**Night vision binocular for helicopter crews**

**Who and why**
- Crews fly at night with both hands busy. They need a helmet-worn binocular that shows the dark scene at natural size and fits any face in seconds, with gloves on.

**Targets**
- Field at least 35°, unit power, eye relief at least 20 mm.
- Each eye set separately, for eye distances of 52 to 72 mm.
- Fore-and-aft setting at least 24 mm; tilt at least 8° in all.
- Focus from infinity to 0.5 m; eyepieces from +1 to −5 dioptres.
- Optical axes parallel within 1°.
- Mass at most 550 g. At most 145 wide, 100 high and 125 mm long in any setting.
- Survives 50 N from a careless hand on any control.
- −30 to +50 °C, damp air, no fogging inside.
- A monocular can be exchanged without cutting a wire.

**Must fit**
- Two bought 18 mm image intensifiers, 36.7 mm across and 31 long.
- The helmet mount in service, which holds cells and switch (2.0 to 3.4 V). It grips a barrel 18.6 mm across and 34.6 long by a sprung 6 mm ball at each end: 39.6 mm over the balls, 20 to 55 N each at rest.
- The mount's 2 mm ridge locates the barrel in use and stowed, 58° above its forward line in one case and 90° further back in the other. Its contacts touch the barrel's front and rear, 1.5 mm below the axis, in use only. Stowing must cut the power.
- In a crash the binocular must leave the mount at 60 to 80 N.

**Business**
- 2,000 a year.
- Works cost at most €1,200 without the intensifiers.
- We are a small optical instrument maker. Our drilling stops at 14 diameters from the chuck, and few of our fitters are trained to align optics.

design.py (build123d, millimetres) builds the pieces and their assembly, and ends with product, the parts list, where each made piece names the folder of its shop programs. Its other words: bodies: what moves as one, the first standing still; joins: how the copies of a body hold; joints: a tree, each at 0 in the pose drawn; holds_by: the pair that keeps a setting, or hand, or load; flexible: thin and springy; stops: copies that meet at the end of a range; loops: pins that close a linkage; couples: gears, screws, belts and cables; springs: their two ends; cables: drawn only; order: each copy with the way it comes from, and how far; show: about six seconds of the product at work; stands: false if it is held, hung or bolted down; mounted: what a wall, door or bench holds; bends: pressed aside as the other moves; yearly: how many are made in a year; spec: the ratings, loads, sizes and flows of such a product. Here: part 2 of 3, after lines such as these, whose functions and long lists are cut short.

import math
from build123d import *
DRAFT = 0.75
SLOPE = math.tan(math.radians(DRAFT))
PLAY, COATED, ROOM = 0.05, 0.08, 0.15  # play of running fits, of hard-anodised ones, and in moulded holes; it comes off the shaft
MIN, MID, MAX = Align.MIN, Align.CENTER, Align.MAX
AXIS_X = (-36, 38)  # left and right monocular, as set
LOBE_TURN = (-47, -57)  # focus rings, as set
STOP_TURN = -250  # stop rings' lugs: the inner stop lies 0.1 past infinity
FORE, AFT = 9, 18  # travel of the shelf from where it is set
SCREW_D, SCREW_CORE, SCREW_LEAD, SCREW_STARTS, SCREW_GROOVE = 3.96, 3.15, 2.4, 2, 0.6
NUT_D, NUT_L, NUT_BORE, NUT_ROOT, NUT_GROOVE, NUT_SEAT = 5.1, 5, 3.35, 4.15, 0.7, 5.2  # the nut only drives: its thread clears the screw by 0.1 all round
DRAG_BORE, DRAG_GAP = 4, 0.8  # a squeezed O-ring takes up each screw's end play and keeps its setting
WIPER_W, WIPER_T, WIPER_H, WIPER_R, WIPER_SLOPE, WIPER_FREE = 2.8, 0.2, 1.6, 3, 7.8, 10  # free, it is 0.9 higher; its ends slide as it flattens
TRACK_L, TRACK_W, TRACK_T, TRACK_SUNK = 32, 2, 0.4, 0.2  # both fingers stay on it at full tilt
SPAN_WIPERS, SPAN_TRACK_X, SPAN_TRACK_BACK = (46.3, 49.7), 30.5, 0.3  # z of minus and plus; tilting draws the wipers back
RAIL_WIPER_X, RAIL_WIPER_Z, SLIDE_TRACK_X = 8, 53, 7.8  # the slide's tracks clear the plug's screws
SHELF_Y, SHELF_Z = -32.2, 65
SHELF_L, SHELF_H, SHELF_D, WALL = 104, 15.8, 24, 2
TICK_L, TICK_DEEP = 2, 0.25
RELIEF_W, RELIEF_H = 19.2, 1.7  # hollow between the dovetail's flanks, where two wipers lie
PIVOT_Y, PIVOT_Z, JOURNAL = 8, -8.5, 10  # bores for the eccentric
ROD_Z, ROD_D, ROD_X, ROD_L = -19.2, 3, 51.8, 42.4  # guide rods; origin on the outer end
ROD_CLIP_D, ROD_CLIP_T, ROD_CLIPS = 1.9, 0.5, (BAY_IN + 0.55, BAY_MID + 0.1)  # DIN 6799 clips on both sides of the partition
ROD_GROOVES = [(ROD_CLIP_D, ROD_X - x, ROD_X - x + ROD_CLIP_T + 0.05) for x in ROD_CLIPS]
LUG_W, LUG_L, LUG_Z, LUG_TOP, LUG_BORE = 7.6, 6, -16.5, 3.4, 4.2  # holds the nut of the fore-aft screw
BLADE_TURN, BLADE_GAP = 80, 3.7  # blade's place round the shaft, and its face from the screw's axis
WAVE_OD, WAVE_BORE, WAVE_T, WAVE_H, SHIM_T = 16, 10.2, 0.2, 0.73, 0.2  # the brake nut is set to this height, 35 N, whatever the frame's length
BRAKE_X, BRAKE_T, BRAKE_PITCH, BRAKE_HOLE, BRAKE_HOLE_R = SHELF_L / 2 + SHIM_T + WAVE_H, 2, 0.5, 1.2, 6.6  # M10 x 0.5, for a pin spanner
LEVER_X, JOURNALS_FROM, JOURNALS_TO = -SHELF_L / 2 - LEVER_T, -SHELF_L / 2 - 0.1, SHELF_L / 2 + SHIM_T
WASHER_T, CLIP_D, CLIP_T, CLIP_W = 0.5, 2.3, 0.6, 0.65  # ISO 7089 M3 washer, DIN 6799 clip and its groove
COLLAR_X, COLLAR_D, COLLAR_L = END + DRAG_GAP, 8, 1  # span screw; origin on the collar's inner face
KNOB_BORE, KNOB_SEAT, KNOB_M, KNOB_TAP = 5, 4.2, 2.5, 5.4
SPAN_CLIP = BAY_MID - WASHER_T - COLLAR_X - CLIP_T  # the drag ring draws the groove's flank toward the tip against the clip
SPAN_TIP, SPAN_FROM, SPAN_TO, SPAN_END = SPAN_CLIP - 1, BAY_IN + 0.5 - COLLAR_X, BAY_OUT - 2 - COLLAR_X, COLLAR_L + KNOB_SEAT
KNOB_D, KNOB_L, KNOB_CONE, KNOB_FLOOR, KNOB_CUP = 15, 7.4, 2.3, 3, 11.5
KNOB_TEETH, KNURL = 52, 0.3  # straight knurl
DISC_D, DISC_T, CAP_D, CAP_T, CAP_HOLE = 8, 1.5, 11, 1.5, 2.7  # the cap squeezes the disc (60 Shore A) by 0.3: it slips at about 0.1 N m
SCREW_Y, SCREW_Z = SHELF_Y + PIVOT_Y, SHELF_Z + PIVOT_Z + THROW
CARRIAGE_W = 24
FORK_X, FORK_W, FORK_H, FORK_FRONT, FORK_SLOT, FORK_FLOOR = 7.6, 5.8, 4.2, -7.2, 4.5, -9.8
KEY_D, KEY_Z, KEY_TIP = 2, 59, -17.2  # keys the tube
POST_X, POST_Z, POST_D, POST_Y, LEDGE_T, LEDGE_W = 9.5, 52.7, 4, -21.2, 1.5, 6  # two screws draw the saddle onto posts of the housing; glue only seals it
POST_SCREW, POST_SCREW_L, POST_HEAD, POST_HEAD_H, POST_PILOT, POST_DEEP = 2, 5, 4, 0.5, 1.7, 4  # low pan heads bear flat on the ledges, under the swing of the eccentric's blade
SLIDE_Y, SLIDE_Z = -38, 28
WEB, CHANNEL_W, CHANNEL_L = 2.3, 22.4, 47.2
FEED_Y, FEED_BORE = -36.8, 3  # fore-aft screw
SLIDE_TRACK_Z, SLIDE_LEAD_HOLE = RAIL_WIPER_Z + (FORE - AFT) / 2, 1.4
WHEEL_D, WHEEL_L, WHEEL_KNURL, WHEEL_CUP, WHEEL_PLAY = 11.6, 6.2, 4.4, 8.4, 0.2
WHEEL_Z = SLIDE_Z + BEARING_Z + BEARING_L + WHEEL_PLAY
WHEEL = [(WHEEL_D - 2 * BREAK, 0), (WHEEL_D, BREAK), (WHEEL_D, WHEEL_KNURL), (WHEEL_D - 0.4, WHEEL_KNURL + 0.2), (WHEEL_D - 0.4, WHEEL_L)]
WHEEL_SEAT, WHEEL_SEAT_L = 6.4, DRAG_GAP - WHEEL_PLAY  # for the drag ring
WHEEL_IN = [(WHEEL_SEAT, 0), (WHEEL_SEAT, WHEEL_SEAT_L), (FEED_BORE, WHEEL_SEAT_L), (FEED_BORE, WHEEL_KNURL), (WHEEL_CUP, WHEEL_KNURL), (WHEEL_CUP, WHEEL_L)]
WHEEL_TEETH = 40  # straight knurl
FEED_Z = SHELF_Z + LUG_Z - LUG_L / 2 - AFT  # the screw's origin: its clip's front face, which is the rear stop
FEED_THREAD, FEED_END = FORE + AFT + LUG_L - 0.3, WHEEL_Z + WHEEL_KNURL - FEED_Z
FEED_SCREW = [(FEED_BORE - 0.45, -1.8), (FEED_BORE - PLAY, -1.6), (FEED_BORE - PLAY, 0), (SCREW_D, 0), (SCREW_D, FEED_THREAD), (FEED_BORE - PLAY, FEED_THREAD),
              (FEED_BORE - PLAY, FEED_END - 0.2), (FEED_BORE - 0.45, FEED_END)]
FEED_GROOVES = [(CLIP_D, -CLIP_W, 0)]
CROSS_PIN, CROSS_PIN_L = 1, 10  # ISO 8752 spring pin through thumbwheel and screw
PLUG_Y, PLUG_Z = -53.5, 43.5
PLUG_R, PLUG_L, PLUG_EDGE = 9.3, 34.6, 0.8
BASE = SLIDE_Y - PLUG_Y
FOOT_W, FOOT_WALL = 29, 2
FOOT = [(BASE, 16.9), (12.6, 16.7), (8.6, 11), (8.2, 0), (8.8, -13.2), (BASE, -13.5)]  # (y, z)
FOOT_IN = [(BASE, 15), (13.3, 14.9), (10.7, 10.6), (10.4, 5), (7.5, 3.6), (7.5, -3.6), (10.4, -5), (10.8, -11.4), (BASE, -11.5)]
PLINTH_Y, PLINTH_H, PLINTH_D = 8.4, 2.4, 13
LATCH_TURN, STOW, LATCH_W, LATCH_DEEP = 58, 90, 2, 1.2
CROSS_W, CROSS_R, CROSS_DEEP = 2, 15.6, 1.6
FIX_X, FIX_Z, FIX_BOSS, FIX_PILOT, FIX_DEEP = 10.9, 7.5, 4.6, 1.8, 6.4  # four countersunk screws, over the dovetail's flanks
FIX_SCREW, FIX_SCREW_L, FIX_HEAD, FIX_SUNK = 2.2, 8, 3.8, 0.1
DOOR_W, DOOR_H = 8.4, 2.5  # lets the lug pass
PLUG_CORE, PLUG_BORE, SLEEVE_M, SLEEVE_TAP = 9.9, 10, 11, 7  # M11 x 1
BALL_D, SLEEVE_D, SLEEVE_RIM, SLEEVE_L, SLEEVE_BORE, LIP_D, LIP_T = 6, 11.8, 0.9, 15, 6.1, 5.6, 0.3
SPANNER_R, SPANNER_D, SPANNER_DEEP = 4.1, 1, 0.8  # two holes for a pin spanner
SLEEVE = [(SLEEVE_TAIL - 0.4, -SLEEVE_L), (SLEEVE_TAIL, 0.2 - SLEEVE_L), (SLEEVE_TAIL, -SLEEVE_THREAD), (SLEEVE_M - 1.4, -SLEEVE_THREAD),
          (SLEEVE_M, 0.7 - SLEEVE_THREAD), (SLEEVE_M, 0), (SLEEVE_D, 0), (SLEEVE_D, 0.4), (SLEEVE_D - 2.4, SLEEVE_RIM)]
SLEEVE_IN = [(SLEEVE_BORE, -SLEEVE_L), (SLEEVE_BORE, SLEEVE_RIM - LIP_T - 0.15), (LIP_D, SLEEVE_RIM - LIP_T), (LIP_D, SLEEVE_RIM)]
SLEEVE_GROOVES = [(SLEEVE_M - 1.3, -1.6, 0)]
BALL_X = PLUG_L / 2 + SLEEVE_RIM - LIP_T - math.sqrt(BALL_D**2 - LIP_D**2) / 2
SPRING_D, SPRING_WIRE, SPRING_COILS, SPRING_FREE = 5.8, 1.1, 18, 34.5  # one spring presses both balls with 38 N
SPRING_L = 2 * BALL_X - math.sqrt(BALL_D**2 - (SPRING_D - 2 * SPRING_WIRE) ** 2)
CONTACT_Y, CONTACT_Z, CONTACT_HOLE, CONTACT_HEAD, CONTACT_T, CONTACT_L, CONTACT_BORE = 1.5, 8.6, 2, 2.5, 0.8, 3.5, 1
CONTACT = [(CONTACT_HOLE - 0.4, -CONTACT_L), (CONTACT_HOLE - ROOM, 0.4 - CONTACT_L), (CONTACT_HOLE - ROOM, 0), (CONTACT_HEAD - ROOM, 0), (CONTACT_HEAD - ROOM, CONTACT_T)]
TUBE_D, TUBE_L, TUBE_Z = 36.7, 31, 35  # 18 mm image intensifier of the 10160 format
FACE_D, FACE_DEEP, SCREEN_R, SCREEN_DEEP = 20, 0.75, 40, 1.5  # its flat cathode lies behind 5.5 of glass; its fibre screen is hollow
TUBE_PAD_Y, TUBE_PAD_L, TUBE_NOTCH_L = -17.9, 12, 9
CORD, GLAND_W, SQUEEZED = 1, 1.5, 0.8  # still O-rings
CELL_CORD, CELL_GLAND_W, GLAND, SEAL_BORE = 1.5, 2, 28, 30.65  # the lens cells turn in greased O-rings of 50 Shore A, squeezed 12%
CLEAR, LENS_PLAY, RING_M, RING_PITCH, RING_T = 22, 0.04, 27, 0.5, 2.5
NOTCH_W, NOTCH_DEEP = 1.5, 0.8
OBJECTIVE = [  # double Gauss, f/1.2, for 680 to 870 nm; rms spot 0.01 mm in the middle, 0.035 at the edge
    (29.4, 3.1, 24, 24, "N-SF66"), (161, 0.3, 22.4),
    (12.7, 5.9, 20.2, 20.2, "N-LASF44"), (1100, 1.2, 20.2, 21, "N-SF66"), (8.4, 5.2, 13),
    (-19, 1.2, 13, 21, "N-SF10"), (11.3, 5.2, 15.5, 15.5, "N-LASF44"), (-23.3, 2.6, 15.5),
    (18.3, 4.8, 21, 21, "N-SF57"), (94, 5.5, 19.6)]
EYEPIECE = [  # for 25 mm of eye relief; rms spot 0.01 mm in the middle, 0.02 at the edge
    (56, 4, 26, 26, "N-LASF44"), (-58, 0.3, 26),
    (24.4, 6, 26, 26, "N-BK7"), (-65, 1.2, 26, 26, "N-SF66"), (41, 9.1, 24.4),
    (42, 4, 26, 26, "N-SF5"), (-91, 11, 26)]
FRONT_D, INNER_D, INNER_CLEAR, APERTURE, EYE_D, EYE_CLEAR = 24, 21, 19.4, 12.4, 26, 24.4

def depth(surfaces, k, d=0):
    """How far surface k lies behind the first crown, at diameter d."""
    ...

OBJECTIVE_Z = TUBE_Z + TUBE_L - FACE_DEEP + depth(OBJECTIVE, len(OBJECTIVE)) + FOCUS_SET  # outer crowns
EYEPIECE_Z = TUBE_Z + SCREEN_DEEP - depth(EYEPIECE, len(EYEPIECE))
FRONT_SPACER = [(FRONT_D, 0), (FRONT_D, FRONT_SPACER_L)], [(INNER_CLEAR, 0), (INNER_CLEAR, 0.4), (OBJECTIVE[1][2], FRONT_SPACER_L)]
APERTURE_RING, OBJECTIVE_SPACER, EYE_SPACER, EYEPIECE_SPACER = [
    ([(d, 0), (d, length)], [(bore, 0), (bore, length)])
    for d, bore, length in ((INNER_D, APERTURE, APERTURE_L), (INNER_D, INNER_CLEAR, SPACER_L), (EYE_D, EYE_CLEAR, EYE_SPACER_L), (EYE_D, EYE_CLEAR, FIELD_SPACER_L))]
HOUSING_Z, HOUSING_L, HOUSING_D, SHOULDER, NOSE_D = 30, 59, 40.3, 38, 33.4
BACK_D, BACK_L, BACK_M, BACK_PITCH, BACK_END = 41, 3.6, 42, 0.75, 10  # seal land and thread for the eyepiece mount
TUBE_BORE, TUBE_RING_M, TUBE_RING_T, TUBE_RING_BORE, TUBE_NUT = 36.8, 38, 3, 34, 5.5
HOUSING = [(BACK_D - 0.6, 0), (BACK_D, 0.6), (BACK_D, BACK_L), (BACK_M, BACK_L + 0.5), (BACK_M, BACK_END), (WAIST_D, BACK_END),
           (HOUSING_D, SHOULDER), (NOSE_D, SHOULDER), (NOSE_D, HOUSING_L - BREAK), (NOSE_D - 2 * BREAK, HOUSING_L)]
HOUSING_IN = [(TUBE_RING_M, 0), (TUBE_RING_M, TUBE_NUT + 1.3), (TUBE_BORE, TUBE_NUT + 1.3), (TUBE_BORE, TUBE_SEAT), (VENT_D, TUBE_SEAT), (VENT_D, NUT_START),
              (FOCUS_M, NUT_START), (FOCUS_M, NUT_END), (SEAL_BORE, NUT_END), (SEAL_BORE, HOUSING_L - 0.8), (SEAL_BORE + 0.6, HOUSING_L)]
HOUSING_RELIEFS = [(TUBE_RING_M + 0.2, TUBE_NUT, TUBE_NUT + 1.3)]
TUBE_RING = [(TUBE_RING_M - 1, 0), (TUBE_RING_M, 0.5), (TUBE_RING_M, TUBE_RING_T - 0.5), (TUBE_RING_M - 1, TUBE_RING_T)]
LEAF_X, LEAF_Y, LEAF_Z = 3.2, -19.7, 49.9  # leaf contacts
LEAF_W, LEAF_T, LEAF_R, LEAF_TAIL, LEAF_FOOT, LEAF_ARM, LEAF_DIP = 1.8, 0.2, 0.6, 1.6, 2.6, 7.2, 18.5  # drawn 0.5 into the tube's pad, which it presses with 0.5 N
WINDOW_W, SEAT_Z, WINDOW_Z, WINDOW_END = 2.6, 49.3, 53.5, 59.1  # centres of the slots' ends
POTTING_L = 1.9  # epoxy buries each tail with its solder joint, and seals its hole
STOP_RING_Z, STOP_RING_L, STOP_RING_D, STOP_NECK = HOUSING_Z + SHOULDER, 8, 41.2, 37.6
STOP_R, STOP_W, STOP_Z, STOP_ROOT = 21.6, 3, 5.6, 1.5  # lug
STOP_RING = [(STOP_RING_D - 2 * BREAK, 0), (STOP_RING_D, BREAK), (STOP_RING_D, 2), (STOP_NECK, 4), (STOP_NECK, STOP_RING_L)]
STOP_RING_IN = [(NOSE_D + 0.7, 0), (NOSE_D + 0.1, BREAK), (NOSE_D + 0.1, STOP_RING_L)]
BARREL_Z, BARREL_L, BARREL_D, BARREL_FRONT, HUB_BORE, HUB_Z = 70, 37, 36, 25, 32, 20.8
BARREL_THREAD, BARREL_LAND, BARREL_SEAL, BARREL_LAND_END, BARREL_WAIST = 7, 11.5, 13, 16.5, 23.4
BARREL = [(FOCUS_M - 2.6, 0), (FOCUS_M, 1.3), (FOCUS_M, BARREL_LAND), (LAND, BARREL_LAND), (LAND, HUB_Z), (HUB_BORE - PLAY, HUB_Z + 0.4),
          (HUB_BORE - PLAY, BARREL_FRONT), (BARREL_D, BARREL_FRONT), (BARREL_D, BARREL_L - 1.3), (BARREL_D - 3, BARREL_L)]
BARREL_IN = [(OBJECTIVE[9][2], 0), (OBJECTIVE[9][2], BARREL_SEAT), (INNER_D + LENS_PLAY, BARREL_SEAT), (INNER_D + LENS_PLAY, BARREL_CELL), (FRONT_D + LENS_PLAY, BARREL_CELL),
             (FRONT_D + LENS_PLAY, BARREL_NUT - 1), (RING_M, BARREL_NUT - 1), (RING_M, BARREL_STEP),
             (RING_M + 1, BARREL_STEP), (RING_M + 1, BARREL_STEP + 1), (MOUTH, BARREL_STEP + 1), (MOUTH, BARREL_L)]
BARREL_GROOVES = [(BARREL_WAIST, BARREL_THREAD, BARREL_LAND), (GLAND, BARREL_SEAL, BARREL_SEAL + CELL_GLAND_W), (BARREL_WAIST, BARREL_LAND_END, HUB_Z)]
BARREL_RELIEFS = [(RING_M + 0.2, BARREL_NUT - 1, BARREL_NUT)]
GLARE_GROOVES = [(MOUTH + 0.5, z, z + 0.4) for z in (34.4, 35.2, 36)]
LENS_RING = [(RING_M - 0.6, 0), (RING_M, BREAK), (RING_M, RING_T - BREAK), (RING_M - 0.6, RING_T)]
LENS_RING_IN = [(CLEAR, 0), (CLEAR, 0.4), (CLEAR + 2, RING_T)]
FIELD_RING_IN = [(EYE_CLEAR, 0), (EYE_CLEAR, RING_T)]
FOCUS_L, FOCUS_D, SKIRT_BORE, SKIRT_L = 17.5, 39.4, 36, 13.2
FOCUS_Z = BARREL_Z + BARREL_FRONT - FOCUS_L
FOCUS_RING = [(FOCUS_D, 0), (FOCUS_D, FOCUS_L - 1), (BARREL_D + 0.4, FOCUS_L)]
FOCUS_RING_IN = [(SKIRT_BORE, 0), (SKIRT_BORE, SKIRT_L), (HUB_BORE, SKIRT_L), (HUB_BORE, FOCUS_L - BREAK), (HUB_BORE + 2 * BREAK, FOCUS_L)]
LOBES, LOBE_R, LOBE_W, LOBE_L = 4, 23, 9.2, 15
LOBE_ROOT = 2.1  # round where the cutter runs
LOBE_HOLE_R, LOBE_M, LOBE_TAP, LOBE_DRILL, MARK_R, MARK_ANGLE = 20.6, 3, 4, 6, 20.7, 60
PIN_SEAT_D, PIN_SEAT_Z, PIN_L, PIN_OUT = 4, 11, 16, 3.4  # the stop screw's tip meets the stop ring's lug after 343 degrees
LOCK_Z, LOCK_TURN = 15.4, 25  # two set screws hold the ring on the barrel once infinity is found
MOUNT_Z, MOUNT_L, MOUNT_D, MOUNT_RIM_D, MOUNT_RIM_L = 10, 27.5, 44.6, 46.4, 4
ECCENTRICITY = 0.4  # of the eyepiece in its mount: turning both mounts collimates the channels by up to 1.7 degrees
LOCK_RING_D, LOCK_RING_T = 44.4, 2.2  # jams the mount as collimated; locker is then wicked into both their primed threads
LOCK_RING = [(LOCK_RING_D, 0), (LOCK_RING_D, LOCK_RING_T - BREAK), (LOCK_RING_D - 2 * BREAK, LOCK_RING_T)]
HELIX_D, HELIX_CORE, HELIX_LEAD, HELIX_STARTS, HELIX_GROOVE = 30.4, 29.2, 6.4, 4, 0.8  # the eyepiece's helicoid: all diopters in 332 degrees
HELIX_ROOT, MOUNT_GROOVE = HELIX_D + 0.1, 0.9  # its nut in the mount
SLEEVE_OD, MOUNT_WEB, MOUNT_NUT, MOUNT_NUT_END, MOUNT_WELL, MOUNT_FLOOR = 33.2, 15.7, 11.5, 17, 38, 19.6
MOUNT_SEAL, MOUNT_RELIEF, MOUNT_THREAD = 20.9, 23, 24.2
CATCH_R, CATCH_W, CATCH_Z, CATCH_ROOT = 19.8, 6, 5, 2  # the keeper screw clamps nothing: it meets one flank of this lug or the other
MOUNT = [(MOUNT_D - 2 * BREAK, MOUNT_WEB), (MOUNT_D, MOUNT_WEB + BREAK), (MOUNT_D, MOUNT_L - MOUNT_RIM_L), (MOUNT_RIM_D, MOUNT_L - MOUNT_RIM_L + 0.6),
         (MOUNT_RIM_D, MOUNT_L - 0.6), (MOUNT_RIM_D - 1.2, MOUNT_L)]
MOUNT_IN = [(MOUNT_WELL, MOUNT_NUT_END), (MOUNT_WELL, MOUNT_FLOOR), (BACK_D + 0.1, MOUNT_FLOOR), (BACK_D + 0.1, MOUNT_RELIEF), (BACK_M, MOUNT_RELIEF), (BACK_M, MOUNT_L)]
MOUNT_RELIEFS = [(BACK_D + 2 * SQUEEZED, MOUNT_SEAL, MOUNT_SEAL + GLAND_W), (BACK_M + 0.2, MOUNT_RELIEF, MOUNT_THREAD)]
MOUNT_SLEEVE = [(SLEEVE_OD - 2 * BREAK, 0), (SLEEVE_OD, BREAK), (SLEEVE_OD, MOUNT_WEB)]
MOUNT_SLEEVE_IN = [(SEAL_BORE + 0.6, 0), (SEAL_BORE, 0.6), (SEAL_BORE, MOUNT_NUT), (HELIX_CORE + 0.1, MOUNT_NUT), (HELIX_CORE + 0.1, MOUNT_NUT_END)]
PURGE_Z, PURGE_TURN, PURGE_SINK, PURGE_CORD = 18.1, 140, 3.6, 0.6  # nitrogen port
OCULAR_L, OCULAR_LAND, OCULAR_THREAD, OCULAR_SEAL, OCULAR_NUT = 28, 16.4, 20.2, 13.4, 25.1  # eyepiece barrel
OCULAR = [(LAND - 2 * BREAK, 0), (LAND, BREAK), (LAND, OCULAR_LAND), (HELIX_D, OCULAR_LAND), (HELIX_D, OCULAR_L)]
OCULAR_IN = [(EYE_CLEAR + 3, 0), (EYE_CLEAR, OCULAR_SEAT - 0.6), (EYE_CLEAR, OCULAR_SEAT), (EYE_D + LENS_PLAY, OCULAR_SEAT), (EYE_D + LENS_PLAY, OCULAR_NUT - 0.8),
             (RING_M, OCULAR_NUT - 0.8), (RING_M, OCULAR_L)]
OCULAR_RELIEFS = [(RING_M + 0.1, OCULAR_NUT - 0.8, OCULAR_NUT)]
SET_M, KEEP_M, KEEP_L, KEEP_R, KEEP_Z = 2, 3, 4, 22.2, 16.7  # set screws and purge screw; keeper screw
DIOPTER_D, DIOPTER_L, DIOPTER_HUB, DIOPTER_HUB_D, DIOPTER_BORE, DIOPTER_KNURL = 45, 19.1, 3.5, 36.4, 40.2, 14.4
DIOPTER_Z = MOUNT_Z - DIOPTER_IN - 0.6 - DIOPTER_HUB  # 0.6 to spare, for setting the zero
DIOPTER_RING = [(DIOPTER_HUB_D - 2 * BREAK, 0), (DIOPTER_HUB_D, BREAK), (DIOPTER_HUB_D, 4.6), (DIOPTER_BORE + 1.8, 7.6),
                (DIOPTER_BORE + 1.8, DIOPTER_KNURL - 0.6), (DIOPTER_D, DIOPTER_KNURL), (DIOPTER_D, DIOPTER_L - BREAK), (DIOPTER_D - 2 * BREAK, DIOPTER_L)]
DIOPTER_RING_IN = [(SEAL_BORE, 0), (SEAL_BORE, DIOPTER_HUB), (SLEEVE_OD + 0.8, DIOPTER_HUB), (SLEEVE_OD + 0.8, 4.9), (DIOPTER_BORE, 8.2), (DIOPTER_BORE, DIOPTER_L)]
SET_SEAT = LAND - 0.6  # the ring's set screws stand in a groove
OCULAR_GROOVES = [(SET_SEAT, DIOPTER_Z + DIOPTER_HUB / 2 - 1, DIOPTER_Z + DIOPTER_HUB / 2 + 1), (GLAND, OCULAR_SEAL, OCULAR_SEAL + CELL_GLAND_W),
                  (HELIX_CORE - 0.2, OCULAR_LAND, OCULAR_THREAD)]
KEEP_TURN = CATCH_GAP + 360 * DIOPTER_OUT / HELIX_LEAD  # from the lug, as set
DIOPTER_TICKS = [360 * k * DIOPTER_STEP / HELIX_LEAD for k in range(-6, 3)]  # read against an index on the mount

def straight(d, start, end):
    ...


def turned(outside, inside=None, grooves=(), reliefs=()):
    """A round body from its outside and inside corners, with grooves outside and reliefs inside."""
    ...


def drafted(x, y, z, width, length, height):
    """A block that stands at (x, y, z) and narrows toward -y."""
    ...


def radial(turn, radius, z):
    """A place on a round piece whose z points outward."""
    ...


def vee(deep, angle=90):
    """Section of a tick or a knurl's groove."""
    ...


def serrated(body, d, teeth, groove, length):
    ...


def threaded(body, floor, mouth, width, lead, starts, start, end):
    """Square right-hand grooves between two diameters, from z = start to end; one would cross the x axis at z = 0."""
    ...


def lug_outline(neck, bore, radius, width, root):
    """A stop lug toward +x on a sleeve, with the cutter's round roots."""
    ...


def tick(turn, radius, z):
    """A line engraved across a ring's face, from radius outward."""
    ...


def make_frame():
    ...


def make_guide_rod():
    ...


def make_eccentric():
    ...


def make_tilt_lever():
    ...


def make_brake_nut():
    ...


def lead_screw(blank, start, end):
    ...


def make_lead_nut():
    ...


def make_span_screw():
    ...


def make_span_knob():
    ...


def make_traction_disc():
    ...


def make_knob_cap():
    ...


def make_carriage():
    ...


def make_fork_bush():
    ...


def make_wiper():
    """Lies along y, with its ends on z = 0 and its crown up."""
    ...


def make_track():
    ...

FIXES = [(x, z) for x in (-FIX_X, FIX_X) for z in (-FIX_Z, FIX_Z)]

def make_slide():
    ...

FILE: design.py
def make_fore_aft_screw():
    with BuildPart() as screw:
        add(lead_screw(turned(FEED_SCREW, grooves=FEED_GROOVES), 0, FEED_THREAD))
        with Locations(radial(-90, 0, FEED_END - WHEEL_KNURL / 2)):
            Hole(CROSS_PIN / 2)
    return screw.part


def make_thumbwheel():
    with BuildPart() as wheel:
        add(serrated(turned(WHEEL, WHEEL_IN), WHEEL_D, WHEEL_TEETH, vee(KNURL), WHEEL_KNURL + 0.2))
        with Locations(radial(-90, 0, WHEEL_KNURL / 2)):
            Hole(CROSS_PIN / 2)
    return wheel.part

def plug_moulding():
    latch = Vector(0, PLUG_R).rotate(Axis.Z, LATCH_TURN).normalized()  # in the end view: x is the plug's y, y its z
    with BuildPart() as plug:
        with BuildSketch(Plane.YZ):
            Circle(PLUG_R)
        extrude(amount=PLUG_L / 2, both=True)
        fillet(plug.edges().filter_by(GeomType.CIRCLE), PLUG_EDGE)
        with BuildSketch(Plane.YZ):
            with Locations((PLINTH_Y, 0)):
                RectangleRounded(PLINTH_H, PLINTH_D, PLUG_EDGE)
        extrude(amount=PLUG_L / 2, both=True)
        with BuildSketch(Plane.YZ) as foot:
            Polygon(*FOOT, align=None)
            fillet([v for v in foot.vertices() if v.X < BASE - 1 and abs(v.Y) > 1], 1.5)
        extrude(amount=FOOT_W / 2, both=True)
        with BuildPart(mode=Mode.SUBTRACT):  # hollow under the foot, round four screw bosses
            with BuildSketch(Plane.YZ):
                Polygon(*FOOT_IN, align=None)
            extrude(amount=FOOT_W / 2, both=True)
            add(drafted(0, BASE, 0, FOOT_W - 2 * FOOT_WALL, 40, BASE), mode=Mode.INTERSECT)
            with BuildSketch(Plane.XZ.offset(-BASE)):
                with Locations(*FIXES):
                    Circle(FIX_BOSS / 2)
            extrude(amount=BASE, taper=-DRAFT, mode=Mode.SUBTRACT)
        with Locations((0, BASE, 0)):
            Box(DOOR_W, DOOR_H, 40, align=(MID, MAX, MID), mode=Mode.SUBTRACT)
        with Locations(*[Pos(x, BASE, z) * Rot(-90, 0, 0) for x, z in FIXES]):
            Hole(FIX_PILOT / 2, FIX_DEEP)
        with Locations(Pos(0, BASE, 0) * Rot(-90, 0, 0)):
            Hole(1.5, BASE)  # the leads leave here
        with BuildSketch(Plane.YZ):  # latch grooves: working and stowed
            for turn in (0, STOW):
                with Locations(Rot(0, 0, turn) * Pos(latch * (PLUG_R - LATCH_DEEP + LATCH_W / 2) - Vector(2, 0))):
                    SlotCenterToCenter(4, LATCH_W)
        extrude(amount=PLUG_L, both=True, mode=Mode.SUBTRACT)
        with BuildSketch(Plane.YZ):  # cross groove
            with Locations(latch * 2):
                Circle(PLUG_R)
            with Locations(latch * (PLUG_R - CROSS_DEEP - CROSS_R)):
                Circle(CROSS_R, mode=Mode.SUBTRACT)
        extrude(amount=CROSS_W / 2, both=True, mode=Mode.SUBTRACT)
        core = [(PLUG_CORE, -PLUG_L / 2), (PLUG_CORE - SLOPE * PLUG_L, 0), (PLUG_CORE, PLUG_L / 2)]
        add(turned(core), rotation=(0, 90, 0), mode=Mode.SUBTRACT)
        for turn in (0, 180):
            with Locations(Rot(0, turn, 0) * Pos(0, CONTACT_Y, PLUG_R + 1)):
                CounterBoreHole(CONTACT_HOLE / 2, CONTACT_HEAD / 2, PLUG_R + 1 - CONTACT_Z, PLUG_R)
    return plug.part


def make_plug():
    with BuildPart() as plug:
        add(plug_moulding())
        with Locations(radial(0, PLUG_L / 2, 0), radial(180, PLUG_L / 2, 0)):
            Hole(PLUG_BORE / 2)
            Hole(SLEEVE_M / 2, SLEEVE_TAP)
    return plug.part


def make_ball_sleeve():
    with BuildPart() as sleeve:
        add(turned(SLEEVE, SLEEVE_IN, SLEEVE_GROOVES))
        with Locations((0, 0, SLEEVE_RIM)), PolarLocations(SPANNER_R, 2):
            Hole(SPANNER_D / 2, SPANNER_DEEP)
    return sleeve.part


def make_ball_spring():
    return turned(straight(SPRING_D, 0, SPRING_L), straight(SPRING_D - 2 * SPRING_WIRE, 0, SPRING_L))


def make_plug_contact():
    return turned(CONTACT, straight(CONTACT_BORE, -CONTACT_L, CONTACT_T))  # its leads are soldered in the bore


# ---- Monocular
def posts():
    """For the saddle's screws; their blind holes leave the wall shut."""
    with BuildPart() as pair:
        with BuildSketch(Plane.XZ.offset(-POST_Y)):
            with Locations((0, POST_Z - HOUSING_Z)), GridLocations(2 * POST_X, 0, 2, 1):
                Circle(POST_D / 2)
        extrude(amount=-6, taper=-DRAFT)
        Cylinder(HOUSING_D / 2 - 1, HOUSING_L, align=(MID, MID, MIN), mode=Mode.SUBTRACT)
    return pair.part


def with_posts(body):
    with BuildPart() as piece:
        add([body, posts()])
        with Locations(*[Pos(side * POST_X, POST_Y, POST_Z - HOUSING_Z) * Rot(90, 0, 0) for side in (-1, 1)]):
            Hole(POST_PILOT / 2, POST_DEEP)
    return piece.part

def make_housing():
    with BuildPart() as housing:
        add(with_posts(turned(HOUSING, HOUSING_IN, reliefs=HOUSING_RELIEFS)))
        for floor, start in ((LEAF_Y, SEAT_Z), (0, WINDOW_Z)):  # seats and windows of the leaf contacts
            with BuildSketch(Plane.XZ.offset(-floor)):
                with Locations((0, (start + WINDOW_END) / 2 - HOUSING_Z)), GridLocations(2 * LEAF_X, 0, 2, 1):
                    SlotCenterToCenter(WINDOW_END - start, WINDOW_W, rotation=90)
            extrude(amount=HOUSING_D, mode=Mode.SUBTRACT)
        with Locations(radial(-90, BACK_M / 2, KEY_Z - HOUSING_Z)):
            Hole(KEY_D / 2, BACK_M / 2)
    return housing.part

def make_leaf_contact():
    """Origin under the foot's rear end; the tail stands toward -y, the arm dips toward the tube."""
    mid = LEAF_R + LEAF_T / 2
    with BuildPart() as leaf:
        with BuildSketch(Plane.YZ):
            with BuildLine():
                foot = Line((-LEAF_T / 2, 0), (-LEAF_T / 2, LEAF_FOOT))
                knee = JernArc(foot @ 1, foot % 1, mid, -LEAF_DIP)
                PolarLine(knee @ 1, LEAF_ARM, direction=knee % 1)
                heel = JernArc(foot @ 0, -(foot % 0), mid, -90)
                PolarLine(heel @ 1, LEAF_TAIL, direction=heel % 1)
            trace(line_width=LEAF_T)
        extrude(amount=LEAF_W / 2, both=True)
    return leaf.part


def notched(ring, *faces):
    """Two opposite slots for the ring spanner in each face."""
    with BuildPart() as piece:
        add(ring)
        with Locations(*[(0, 0, z) for z in faces]):
            Box(2 * TUBE_RING_M, NOTCH_W, 2 * NOTCH_DEEP, mode=Mode.SUBTRACT)
    return piece.part


def make_tube_ring():
    """The slots against the tube let the nitrogen by."""
    return notched(turned(TUBE_RING, straight(TUBE_RING_BORE, 0, TUBE_RING_T)), 0, TUBE_RING_T)


def make_lens_ring():
    return notched(turned(LENS_RING, LENS_RING_IN), RING_T)


def make_field_ring():
    return notched(turned(LENS_RING, FIELD_RING_IN), RING_T)


def make_lock_ring():
    return notched(turned(LOCK_RING, straight(BACK_M, 0, LOCK_RING_T)), LOCK_RING_T)


def make_stop_ring():
    with BuildPart() as ring:
        add(turned(STOP_RING, STOP_RING_IN))
        with BuildSketch(Plane.XY.offset(STOP_Z)):
            add(lug_outline(STOP_NECK, STOP_RING_IN[-1][0], STOP_R, STOP_W, STOP_ROOT))
        extrude(amount=STOP_RING_L - STOP_Z)
    return ring.part


def make_objective_barrel():
    return turned(BARREL, BARREL_IN, BARREL_GROOVES, BARREL_RELIEFS + GLARE_GROOVES)


def make_front_spacer():
    return turned(*FRONT_SPACER)


def make_aperture_ring():
    return turned(*APERTURE_RING)


def make_objective_spacer():
    return turned(*OBJECTIVE_SPACER)


def make_eye_spacer():
    return turned(*EYE_SPACER)


def make_eyepiece_spacer():
    return turned(*EYEPIECE_SPACER)


def lobe_outline():
    with BuildSketch() as lobes:
        with PolarLocations(LOBE_R, LOBES):
            Rectangle(LOBE_R, LOBE_W)
        Circle(LOBE_R, mode=Mode.INTERSECT)
        Circle(FOCUS_D / 2)
        fillet([v for v in lobes.vertices() if abs(math.hypot(v.X, v.Y) - FOCUS_D / 2) < 0.01 and abs(v.Y) > 1], LOBE_ROOT)
    return lobes.sketch


def make_focus_ring():
    with BuildPart() as ring:
        extrude(lobe_outline(), amount=LOBE_L)
        Cylinder(SKIRT_BORE / 2, LOBE_L, align=(MID, MID, MIN), mode=Mode.SUBTRACT)
        add(turned(FOCUS_RING, FOCUS_RING_IN))
        with BuildSketch(Plane.XZ):  # index marks across the lobes
            with Locations((MARK_R, LOBE_L)):
                add(vee(TICK_DEEP, MARK_ANGLE))
        revolve(axis=Axis.Z, mode=Mode.SUBTRACT)
        with Locations((LOBE_HOLE_R, 0, FOCUS_L)):
            CounterBoreHole(LOBE_M / 2, PIN_SEAT_D / 2, FOCUS_L - PIN_SEAT_Z)
        with Locations((0, 0, FOCUS_L)), PolarLocations(LOBE_HOLE_R, LOBES - 1, 360 / LOBES, 360 - 360 / LOBES):
            CounterBoreHole(2.5 / 2, LOBE_M / 2, FOCUS_L - LOBE_L + LOBE_TAP, FOCUS_L - LOBE_L + LOBE_DRILL)
        with Locations(*[radial(LOCK_TURN + turn, FOCUS_D / 2, LOCK_Z) for turn in (0, 180)]):
            Hole(SET_M / 2, 5)
    return ring.part


def make_eyepiece_mount():
    """Origin on the tube's axis; the sleeve stands off it toward +x."""
    with BuildPart() as sleeve:
        add(turned(MOUNT_SLEEVE))
        with BuildSketch(Plane.XY.offset(CATCH_Z)):
            add(lug_outline(SLEEVE_OD, SEAL_BORE, CATCH_R, CATCH_W, CATCH_ROOT))
        extrude(amount=MOUNT_WEB - CATCH_Z)
        add(turned(MOUNT, [(0, MOUNT_WEB), (0, MOUNT_NUT_END), *MOUNT_IN], reliefs=MOUNT_RELIEFS).moved(Pos(-ECCENTRICITY, 0)))
        add(turned(MOUNT_SLEEVE_IN), mode=Mode.SUBTRACT)
        add(tick(KEEP_TURN + 180, CATCH_R, MOUNT_WEB), mode=Mode.SUBTRACT)
    with BuildPart() as mount:
        with Locations((ECCENTRICITY, 0)):
            add(threaded(sleeve.part, HELIX_ROOT, HELIX_CORE - 0.3, MOUNT_GROOVE, HELIX_LEAD, HELIX_STARTS, MOUNT_NUT - 0.2, MOUNT_NUT_END + 0.2))
        with Locations(radial(0, MOUNT_D / 2, PURGE_Z)):
            CounterSinkHole(SET_M / 2, PURGE_SINK / 2, 4.5, 90)
    return mount.part


def make_eyepiece_barrel():
    blank = turned(OCULAR, OCULAR_IN, OCULAR_GROOVES, OCULAR_RELIEFS)
    return threaded(blank, HELIX_CORE, HELIX_D + 0.4, HELIX_GROOVE, HELIX_LEAD, HELIX_STARTS, OCULAR_THREAD - 0.2, OCULAR_L + 0.2)


def make_diopter_ring():
    with BuildPart() as ring:
        add(turned(DIOPTER_RING, DIOPTER_RING_IN))
        with Locations(radial(0, DIOPTER_D / 2, KEEP_Z)):
            Hole(KEEP_M / 2, 5)
        with Locations(*[radial(turn, DIOPTER_HUB_D / 2, DIOPTER_HUB / 2) for turn in (0, 90)]):
            Hole(SET_M / 2, 5)
        add([tick(180 + turn, CATCH_R, DIOPTER_L) for turn in DIOPTER_TICKS], mode=Mode.SUBTRACT)
    return ring.part


# ---- Bought pieces
def make_lens(surfaces):
    """A single lens or a cemented pair, along z from its first crown; outside the polished diameters it is ground flat and blackened."""
    with BuildPart() as lens:
        with BuildSketch(Plane.XZ):
            for k, (*_, outside, _) in enumerate(surfaces[:-1]):
                with BuildLine():
                    faces = [[(d / 2, depth(surfaces, n, d)) for d in (0, surfaces[n][2] / 2, surfaces[n][2])] for n in (k, k + 1)]
                    for points in faces:
                        ThreePointArc(*points)
                    Line(faces[0][0], faces[1][0])
                    Polyline(*dict.fromkeys([faces[0][2], (outside / 2, faces[0][2][1]), (outside / 2, faces[1][2][1]), faces[1][2]]))
                make_face()
        revolve(axis=Axis.Z)
    return lens.part


def make_intensifier():
    with BuildPart() as tube:
        Cylinder(TUBE_D / 2, TUBE_L, align=(MID, MID, MIN))
        chamfer(tube.edges().filter_by(GeomType.CIRCLE), 0.5)
        with Locations((0, 0, TUBE_L)):  # input window
            Cylinder(FACE_D / 2, 2 * FACE_DEEP, mode=Mode.SUBTRACT)
        with Locations((0, 0, SCREEN_DEEP - SCREEN_R)):
            Sphere(SCREEN_R, mode=Mode.SUBTRACT)
        with Locations((0, TUBE_PAD_Y, TUBE_L)):
            Box(TUBE_D, 2, TUBE_PAD_L, align=(MID, MAX, MAX), mode=Mode.SUBTRACT)
            Box(KEY_D, 2, 2 * TUBE_NOTCH_L, mode=Mode.SUBTRACT)  # locating notch
    return tube.part


def make_potting():
    """Along z from the foot of the leaf's tail."""
    with BuildPart() as epoxy:
        Cylinder(WINDOW_W / 2, POTTING_L, align=(MID, MID, MIN))
        with Locations((0, LEAF_Z - LEAF_R - LEAF_T / 2 - SEAT_Z)):
            Box(LEAF_W, LEAF_T, LEAF_TAIL, align=(MID, MID, MIN), mode=Mode.SUBTRACT)
    return epoxy.part


def make_tube(outside, inside, length):
    """A washer, a shim, or a spring pin without its slot"""
    return turned(straight(outside, 0, length), straight(inside, 0, length))


def make_o_ring(bore, cord):
    with BuildPart() as ring:
        Torus((bore + cord) / 2, cord / 2)
    return ring.part


def make_screw(d, length, head, high, crown, drive):
    """A headed screw; crown is the head's width on top, drive its socket's."""
    with BuildPart() as screw:
        add(turned([(0.76 * d, -length), (d, 0.12 * d - length), (d, 0), (head, 0), (head, 0.4 * high), (crown, high)]))
        with BuildSketch(Plane.XY.offset(high)):
            RegularPolygon(drive / 2, 6, major_radius=False)
        extrude(amount=-0.6 * high, mode=Mode.SUBTRACT)
    return screw.part


def make_sunk_screw(d, length, head):
    """Origin on the head's top."""
    with BuildPart() as screw:
        add(turned([(0.76 * d, -length), (d, 0.12 * d - length), (d, (d - head) / 2), (head, 0)]))
        with BuildSketch():
            RegularPolygon(0.3 * d, 6, major_radius=False)
        extrude(amount=-0.4 * d, mode=Mode.SUBTRACT)
    return screw.part


def make_set_screw(d, length):
    with BuildPart() as screw:
        add(turned([(0.76 * d, -length), (d, 0.12 * d - length), (d, 0)]))
        with BuildSketch():
            RegularPolygon(0.22 * d, 6, major_radius=False)
        extrude(amount=-0.39 * length, mode=Mode.SUBTRACT)
    return screw.part


def make_e_clip(groove, outside, thick):
    with BuildPart() as clip:
        with BuildSketch():
            Circle(outside / 2)
            Circle(groove / 2, mode=Mode.SUBTRACT)
            Rectangle(0.85 * groove, outside, align=(MID, MAX), mode=Mode.SUBTRACT)
        extrude(amount=thick)
    return clip.part


def make_wave_washer():
    wave = (WAVE_H - WAVE_T) / 2
    turns = [math.radians(10 * k) for k in range(36)]
    rims = [Edge.make_spline([(d / 2 * math.cos(a), d / 2 * math.sin(a), wave + wave * math.cos(3 * a)) for a in turns], periodic=True) for d in (WAVE_BORE, WAVE_OD)]
    with BuildPart() as washer:
        extrude(Face.make_surface_from_curves(*rims), amount=WAVE_T, dir=(0, 0, 1))
    return washer.part


def make_ball():
    with BuildPart() as ball:
        Sphere(BALL_D / 2)
    return ball.part


# ---- Places
PIVOT = (0, SCREW_Y, SHELF_Z + PIVOT_Z)
ACROSS, FLIP, UPWARD = Rot(0, 90, 0), Rot(180, 0, 0), Rot(90, 0, 0)
SIDES = (-1, 1)
SPAN_AT = [Pos(side * COLLAR_X, SCREW_Y, SCREW_Z) * Rot(0, side * 90, 0) for side in SIDES]
ROD_AT = [Pos(side * ROD_X, SCREW_Y, SHELF_Z + ROD_Z) * Rot(0, -side * 90, 0) for side in SIDES]
EYES = [Pos(x, 0, 0) for x in AXIS_X]
FOCUS_AT = [eye * Pos(0, 0, FOCUS_Z) * Rot(0, 0, turn) for eye, turn in zip(EYES, LOBE_TURN)]
OCULAR_AT = [eye * Rot(0, 0, PURGE_TURN) * Pos(ECCENTRICITY, 0) for eye in EYES]
DIOPTER_AT = [at * Pos(0, 0, DIOPTER_Z) * Rot(0, 0, KEEP_TURN) for at in OCULAR_AT]
PLUG_AT, WHEEL_AT, FEED_AT = Pos(0, PLUG_Y, PLUG_Z), Pos(0, FEED_Y, WHEEL_Z), Pos(0, FEED_Y, FEED_Z)
CEILING_Y, WEB_Y = SHELF_Y + WALL + TRACK_T - TRACK_SUNK, SLIDE_Y + WEB + TRACK_T - TRACK_SUNK  # faces of the tracks
TAIL_Y, TAIL_Z = LEAF_Y - LEAF_T - LEAF_R, LEAF_Z - LEAF_R - LEAF_T / 2


def both(z, turn=0):
    """The same place on both optical axes."""
    return [eye * Pos(0, 0, z) * Rot(0, 0, turn) for eye in EYES]


def in_objective(k, d=0):
    return both(OBJECTIVE_Z - depth(OBJECTIVE, k, d))

def in_eyepiece(k, d=0):
    return [at * Pos(0, 0, EYEPIECE_Z + depth(EYEPIECE, k, d)) for at in OCULAR_AT]


def meshed(z, lead=SCREW_LEAD, starts=SCREW_STARTS):
    """The turn at which a threaded piece fits its mate, z further along it."""
    return Rot(0, 0, 360 * (z / lead + 0.5 / starts))


NUT_AT = [at * Pos(0, 0, z) * meshed(z) for at, z in (
    *[(at, side * (x + (CARRIAGE_W - NUT_L) / 2) - NUT_L / 2 - COLLAR_X) for at, side, x in zip(SPAN_AT, SIDES, AXIS_X)], (FEED_AT, AFT + LUG_L - NUT_L))]

if __name__ == "__main__":
    rod, span_screw, knob, disc, cap = make_guide_rod(), make_span_screw(), make_span_knob(), make_traction_disc(), make_knob_cap()
    carriage, sleeve, contact, housing, leaf = make_carriage(), make_ball_sleeve(), make_plug_contact(), make_housing(), make_leaf_contact()
    nut, wiper, track, bush, potting = make_lead_nut(), make_wiper(), make_track(), make_fork_bush(), make_potting()
    tube_ring, lens_ring, stop_ring, focus_ring = make_tube_ring(), make_lens_ring(), make_stop_ring(), make_focus_ring()
    barrel, front_spacer, aperture_ring, objective_spacer = make_objective_barrel(), make_front_spacer(), make_aperture_ring(), make_objective_spacer()
    mount, lock_ring, ocular, diopter_ring = make_eyepiece_mount(), make_lock_ring(), make_eyepiece_barrel(), make_diopter_ring()
    eye_spacer, eyepiece_spacer, field_ring = make_eye_spacer(), make_eyepiece_spacer(), make_field_ring()
    front_lens, front_doublet, rear_doublet, rear_lens = [FLIP * make_lens(OBJECTIVE[a:b]) for a, b in ((0, 2), (2, 5), (5, 8), (8, 10))]
    eye_lens, eye_doublet, field_lens = [make_lens(EYEPIECE[a:b]) for a, b in ((0, 2), (2, 5), (5, 7))]
    tube, ball, clip, rod_clip = make_intensifier(), make_ball(), make_e_clip(CLIP_D, 6, CLIP_T), make_e_clip(ROD_CLIP_D, 4.5, ROD_CLIP_T)
    cell_seal, mount_seal, purge_seal = make_o_ring(GLAND, CELL_CORD), make_o_ring(BACK_D, CORD), make_o_ring(SET_M, PURGE_CORD)
    drag_ring, washer = make_o_ring(DRAG_BORE, CORD), make_tube(7, 3.2, WASHER_T)
    shim, pin = make_tube(WAVE_OD, JOURNAL, SHIM_T), make_tube(CROSS_PIN, 0.6, CROSS_PIN_L)
    knob_screw, purge_screw = make_screw(KNOB_M, 6, 4.7, 1.4, 2.2, 1.5), make_screw(SET_M, 4, 4, 1.6, 2.4, 1.3)
    plug_screw, saddle_screw = make_sunk_screw(FIX_SCREW, FIX_SCREW_L, FIX_HEAD), make_screw(POST_SCREW, POST_SCREW_L, POST_HEAD, POST_HEAD_H, 3.2, 1.2)
    set_screw, stop_screw, keeper = make_set_screw(SET_M, 3), make_set_screw(LOBE_M, PIN_L), make_set_screw(KEEP_M, KEEP_L)
    assembly = Compound(children=[
        Pos(0, SLIDE_Y, SLIDE_Z) * make_slide(),  # Slide-1
        PLUG_AT * make_plug(),  # Plug-1
        *[Pos(x, SLIDE_Y + WEB - FIX_SUNK, PLUG_Z + z) * Rot(-90, 0, 0) * plug_screw for x, z in FIXES],  # Plug screw
        *[PLUG_AT * radial(turn, PLUG_L / 2, 0) * sleeve for turn in (180, 0)],  # Ball sleeve
        *[PLUG_AT * Pos(side * BALL_X, 0, 0) * ball for side in SIDES],  # Ball
        PLUG_AT * Pos(-SPRING_L / 2, 0, 0) * ACROSS * make_ball_spring(),  # Ball spring-1
        *[PLUG_AT * Rot(0, turn, 0) * Pos(0, CONTACT_Y, CONTACT_Z) * contact for turn in (0, 180)],  # Plug contact
        FEED_AT * make_fore_aft_screw(),  # Fore-aft screw-1
        WHEEL_AT * make_thumbwheel(),  # Thumbwheel-1
        WHEEL_AT * radial(-90, -CROSS_PIN_L / 2, WHEEL_KNURL / 2) * pin,  # Wheel pin-1
        Pos(0, SHELF_Y, SHELF_Z) * make_frame(),  # Frame-1
        *[Pos(side * SPAN_TRACK_X, CEILING_Y, z - SPAN_TRACK_BACK) * UPWARD * track for side in SIDES for z in SPAN_WIPERS],  # Track
        *[Pos(side * SLIDE_TRACK_X, WEB_Y, SLIDE_TRACK_Z) * UPWARD * Rot(0, 0, 90) * track for side in SIDES],  # Track
        *[Pos(x, SCREW_Y - FORK_H, z) * UPWARD * Rot(0, 0, 90) * wiper for x in AXIS_X for z in SPAN_WIPERS],  # Wiper
        *[Pos(side * RAIL_WIPER_X, SHELF_Y - RELIEF_H, RAIL_WIPER_Z) * UPWARD * wiper for side in SIDES],  # Wiper
        *[at * rod for at in ROD_AT],  # Guide rod
        *[at * Pos(0, 0, start) * rod_clip for at in ROD_AT for _, start, _ in ROD_GROOVES],  # Rod clip
        Pos(PIVOT) * Rot(0, 90, -BLADE_TURN) * make_eccentric(),  # Eccentric-1
        Pos(PIVOT) * Pos(LEVER_X, 0, 0) * ACROSS * make_tilt_lever(),  # Tilt lever-1
        Pos(PIVOT) * Pos(SHELF_L / 2, 0, 0) * ACROSS * shim,  # Shim-1
        Pos(PIVOT) * Pos(SHELF_L / 2 + SHIM_T, 0, 0) * ACROSS * make_wave_washer(),  # Wave washer-1
        Pos(PIVOT) * Pos(BRAKE_X, 0, 0) * ACROSS * Rot(0, 0, 90) * make_brake_nut(),  # Brake nut-1
        *[at * span_screw for at in SPAN_AT],  # Span screw
        *[at * nut for at in NUT_AT],  # Lead nut
        *[at * Pos(0, 0, -DRAG_GAP / 2) * drag_ring for at in SPAN_AT],  # Drag ring
        WHEEL_AT * Pos(0, 0, WHEEL_SEAT_L - DRAG_GAP / 2) * drag_ring,  # Drag ring-3
        *[at * Pos(0, 0, SPAN_CLIP + CLIP_T) * washer for at in SPAN_AT],  # Thrust washer
        *[at * Pos(0, 0, SPAN_CLIP) * clip for at in SPAN_AT],  # E-clip
        FEED_AT * Pos(0, 0, -CLIP_T) * Rot(0, 0, 180) * clip,  # E-clip-3
        *[at * Pos(0, 0, COLLAR_L) * knob for at in SPAN_AT],  # Span knob
        *[at * Pos(0, 0, COLLAR_L + KNOB_FLOOR) * disc for at in SPAN_AT],  # Traction disc
        *[at * Pos(0, 0, SPAN_END) * cap for at in SPAN_AT],  # Knob cap
        *[at * Pos(0, 0, SPAN_END + CAP_T) * knob_screw for at in SPAN_AT],  # Knob screw
        *[eye * Pos(0, SCREW_Y, SCREW_Z) * carriage for eye in EYES],  # Carriage
        *[eye * Pos(side * POST_X, POST_Y - LEDGE_T, POST_Z) * UPWARD * saddle_screw for eye in EYES for side in SIDES],  # Saddle screw
        *[eye * Pos(0, SCREW_Y, SHELF_Z + ROD_Z) * ACROSS * bush for eye in EYES],  # Fork bush
        *[at * housing for at in both(HOUSING_Z)],  # Housing
        *[eye * Pos(side * LEAF_X, LEAF_Y, LEAF_Z) * leaf for eye in EYES for side in SIDES],  # Leaf contact
        *[eye * Pos(side * LEAF_X, TAIL_Y, SEAT_Z) * UPWARD * potting for eye in EYES for side in SIDES],  # Potting
        *[at * tube for at in both(TUBE_Z)],  # Intensifier
        *[at * tube_ring for at in both(TUBE_Z - TUBE_RING_T)],  # Tube ring
        *[at * stop_ring for at in both(STOP_RING_Z, STOP_TURN)],  # Stop ring
        *[at * barrel for at in both(BARREL_Z)],  # Objective barrel
        *[at * rear_lens for at in in_objective(8)],  # Rear lens
        *[at * objective_spacer for at in in_objective(8, INNER_CLEAR)],  # Objective spacer
        *[at * rear_doublet for at in in_objective(5)],  # Rear doublet
        *[at * aperture_ring for at in in_objective(5, INNER_D)],  # Aperture ring
        *[at * front_doublet for at in in_objective(2)],  # Front doublet
        *[at * front_spacer for at in in_objective(2, INNER_CLEAR)],  # Front spacer
        *[at * front_lens for at in in_objective(0)],  # Front lens
        *[at * Rot(0, 0, turn) * lens_ring for at, turn in zip(in_objective(0, CLEAR), (88, 145))],  # Lens ring
        *[at * cell_seal for at in both(BARREL_Z + BARREL_SEAL + CELL_GLAND_W / 2)],  # Cell seal
        *[at * focus_ring for at in FOCUS_AT],  # Focus ring
        *[at * radial(LOCK_TURN + turn, (HUB_BORE - PLAY) / 2 + 3, LOCK_Z) * set_screw for at in FOCUS_AT for turn in (0, 180)],  # Focus set screw
        *[at * Pos(LOBE_HOLE_R, 0, PIN_L - PIN_OUT) * stop_screw for at in FOCUS_AT],  # Stop screw
        *[at * lock_ring for at in both(MOUNT_Z + MOUNT_L)],  # Lock ring
        *[at * mount for at in both(MOUNT_Z, PURGE_TURN)],  # Eyepiece mount
        *[at * mount_seal for at in both(MOUNT_Z + MOUNT_SEAL + GLAND_W / 2)],  # Mount seal
        *[at * radial(0, (MOUNT_D - PURGE_CORD) / 2 + 0.05, PURGE_Z) * purge_seal for at in both(MOUNT_Z, PURGE_TURN)],  # Purge seal
        *[at * radial(0, MOUNT_D / 2, PURGE_Z) * purge_screw for at in both(MOUNT_Z, PURGE_TURN)],  # Purge screw
        *[at * meshed(-MOUNT_Z, HELIX_LEAD, HELIX_STARTS) * ocular for at in OCULAR_AT],  # Eyepiece barrel
        *[at * eye_lens for at in in_eyepiece(0)],  # Eye lens
        *[at * eye_spacer for at in in_eyepiece(1, EYE_CLEAR)],  # Eye spacer
        *[at * eye_doublet for at in in_eyepiece(2)],  # Eye doublet
        *[at * eyepiece_spacer for at in in_eyepiece(4, EYE_CLEAR)],  # Eyepiece spacer
        *[at * field_lens for at in in_eyepiece(5)],  # Field lens
        *[at * field_ring for at in in_eyepiece(6, EYE_CLEAR)],  # Field ring
        *[at * Pos(0, 0, OCULAR_SEAL + CELL_GLAND_W / 2) * cell_seal for at in OCULAR_AT],  # Cell seal
        *[at * diopter_ring for at in DIOPTER_AT],  # Diopter ring
        *[at * radial(turn, SET_SEAT / 2 + 3, DIOPTER_HUB / 2) * set_screw for at in DIOPTER_AT for turn in (0, 90)],  # Diopter set screw
        *[at * radial(0, KEEP_R, KEEP_Z) * keeper for at in DIOPTER_AT],  # Keeper screw
    ])


# ---- Product
def made(name, material, finish, *threads, **more):
    return {name: {"folder": name.lower().replace(" ", "_").replace("-", "_"), "material": material, "finish": finish, "threads": list(threads), **more}}


def thread(male, d, pitch, start, end):
    """Along z, or between two points."""
    start, end = [list(p) if isinstance(p, tuple) else [0, 0, p] for p in (start, end)]
    return {"male": male, "d": d, "pitch": pitch, "from": start, "to": end}


def glass(name, grams, finish="clear glass"):
    return {"bought": f"{name}, coated, ground to the listed surfaces", "material": "glass", "finish": finish, "grams": grams}


def sunk(d, length, head, pitch, grams):
    return {"bought": f"countersunk thread-forming screw for plastics {d} x {length}", "material": "stainless steel 304", "finish": "stainless steel", "grams": grams,
            "threads": [thread(True, d, -pitch, (d - head) / 2, -length)]}


def put(names, way=None, travel=30, **more):
    return {"put": names if isinstance(names, list) else [names], **({"from": list(way), "travel": travel} if way else {}), **more}


def outward(turn):
    return (math.cos(math.radians(turn)), math.sin(math.radians(turn)), 0)


ALU, STEEL, BRASS, NYLON = "aluminium 6061-T6", "stainless steel 303", "brass C360", "PA6-GF30"
POLYESTER, PPS = "PBT-GF30", "PPS-GF40"  # they keep their sizes in the damp, and PPS keeps it out of the nitrogen
TOUGH = "stainless steel 420"  # bar that is sold hardened and tempered, yield 600 MPa
MAGNESIUM = "magnesium AZ31B"  # a third lighter than aluminium, for the heaviest turned pieces
ANODISED, PLASTIC = "#1c1c1f anodised aluminium", "#262627 plastic"
SEALED = "#1c1c1f plastic"  # magnesium, hard-anodised, its pores filled with black resin
FRONT, REAR, TOP, BELOW = (0, 0, 1), (0, 0, -1), (0, -1, 0), (0, 1, 0)
X_AXIS = (1, 0, 0)
STOP_GAP = math.degrees(math.asin((LOBE_M + STOP_W) / 2 / LOBE_HOLE_R))


def wire(pole, body, *points):
    """A short soldered lead; both its ends are on one body, so it never flexes."""
    return {"d": 0.6, "finish": "red plastic" if pole > 0 else "black plastic", "through": [[body, list(at), list(way)] for at, way in points]}


def under_wiper(along):
    """Height of a wiper's underside, so far from its crown."""
    return WIPER_H - WIPER_T - along * math.tan(math.radians(WIPER_SLOPE))
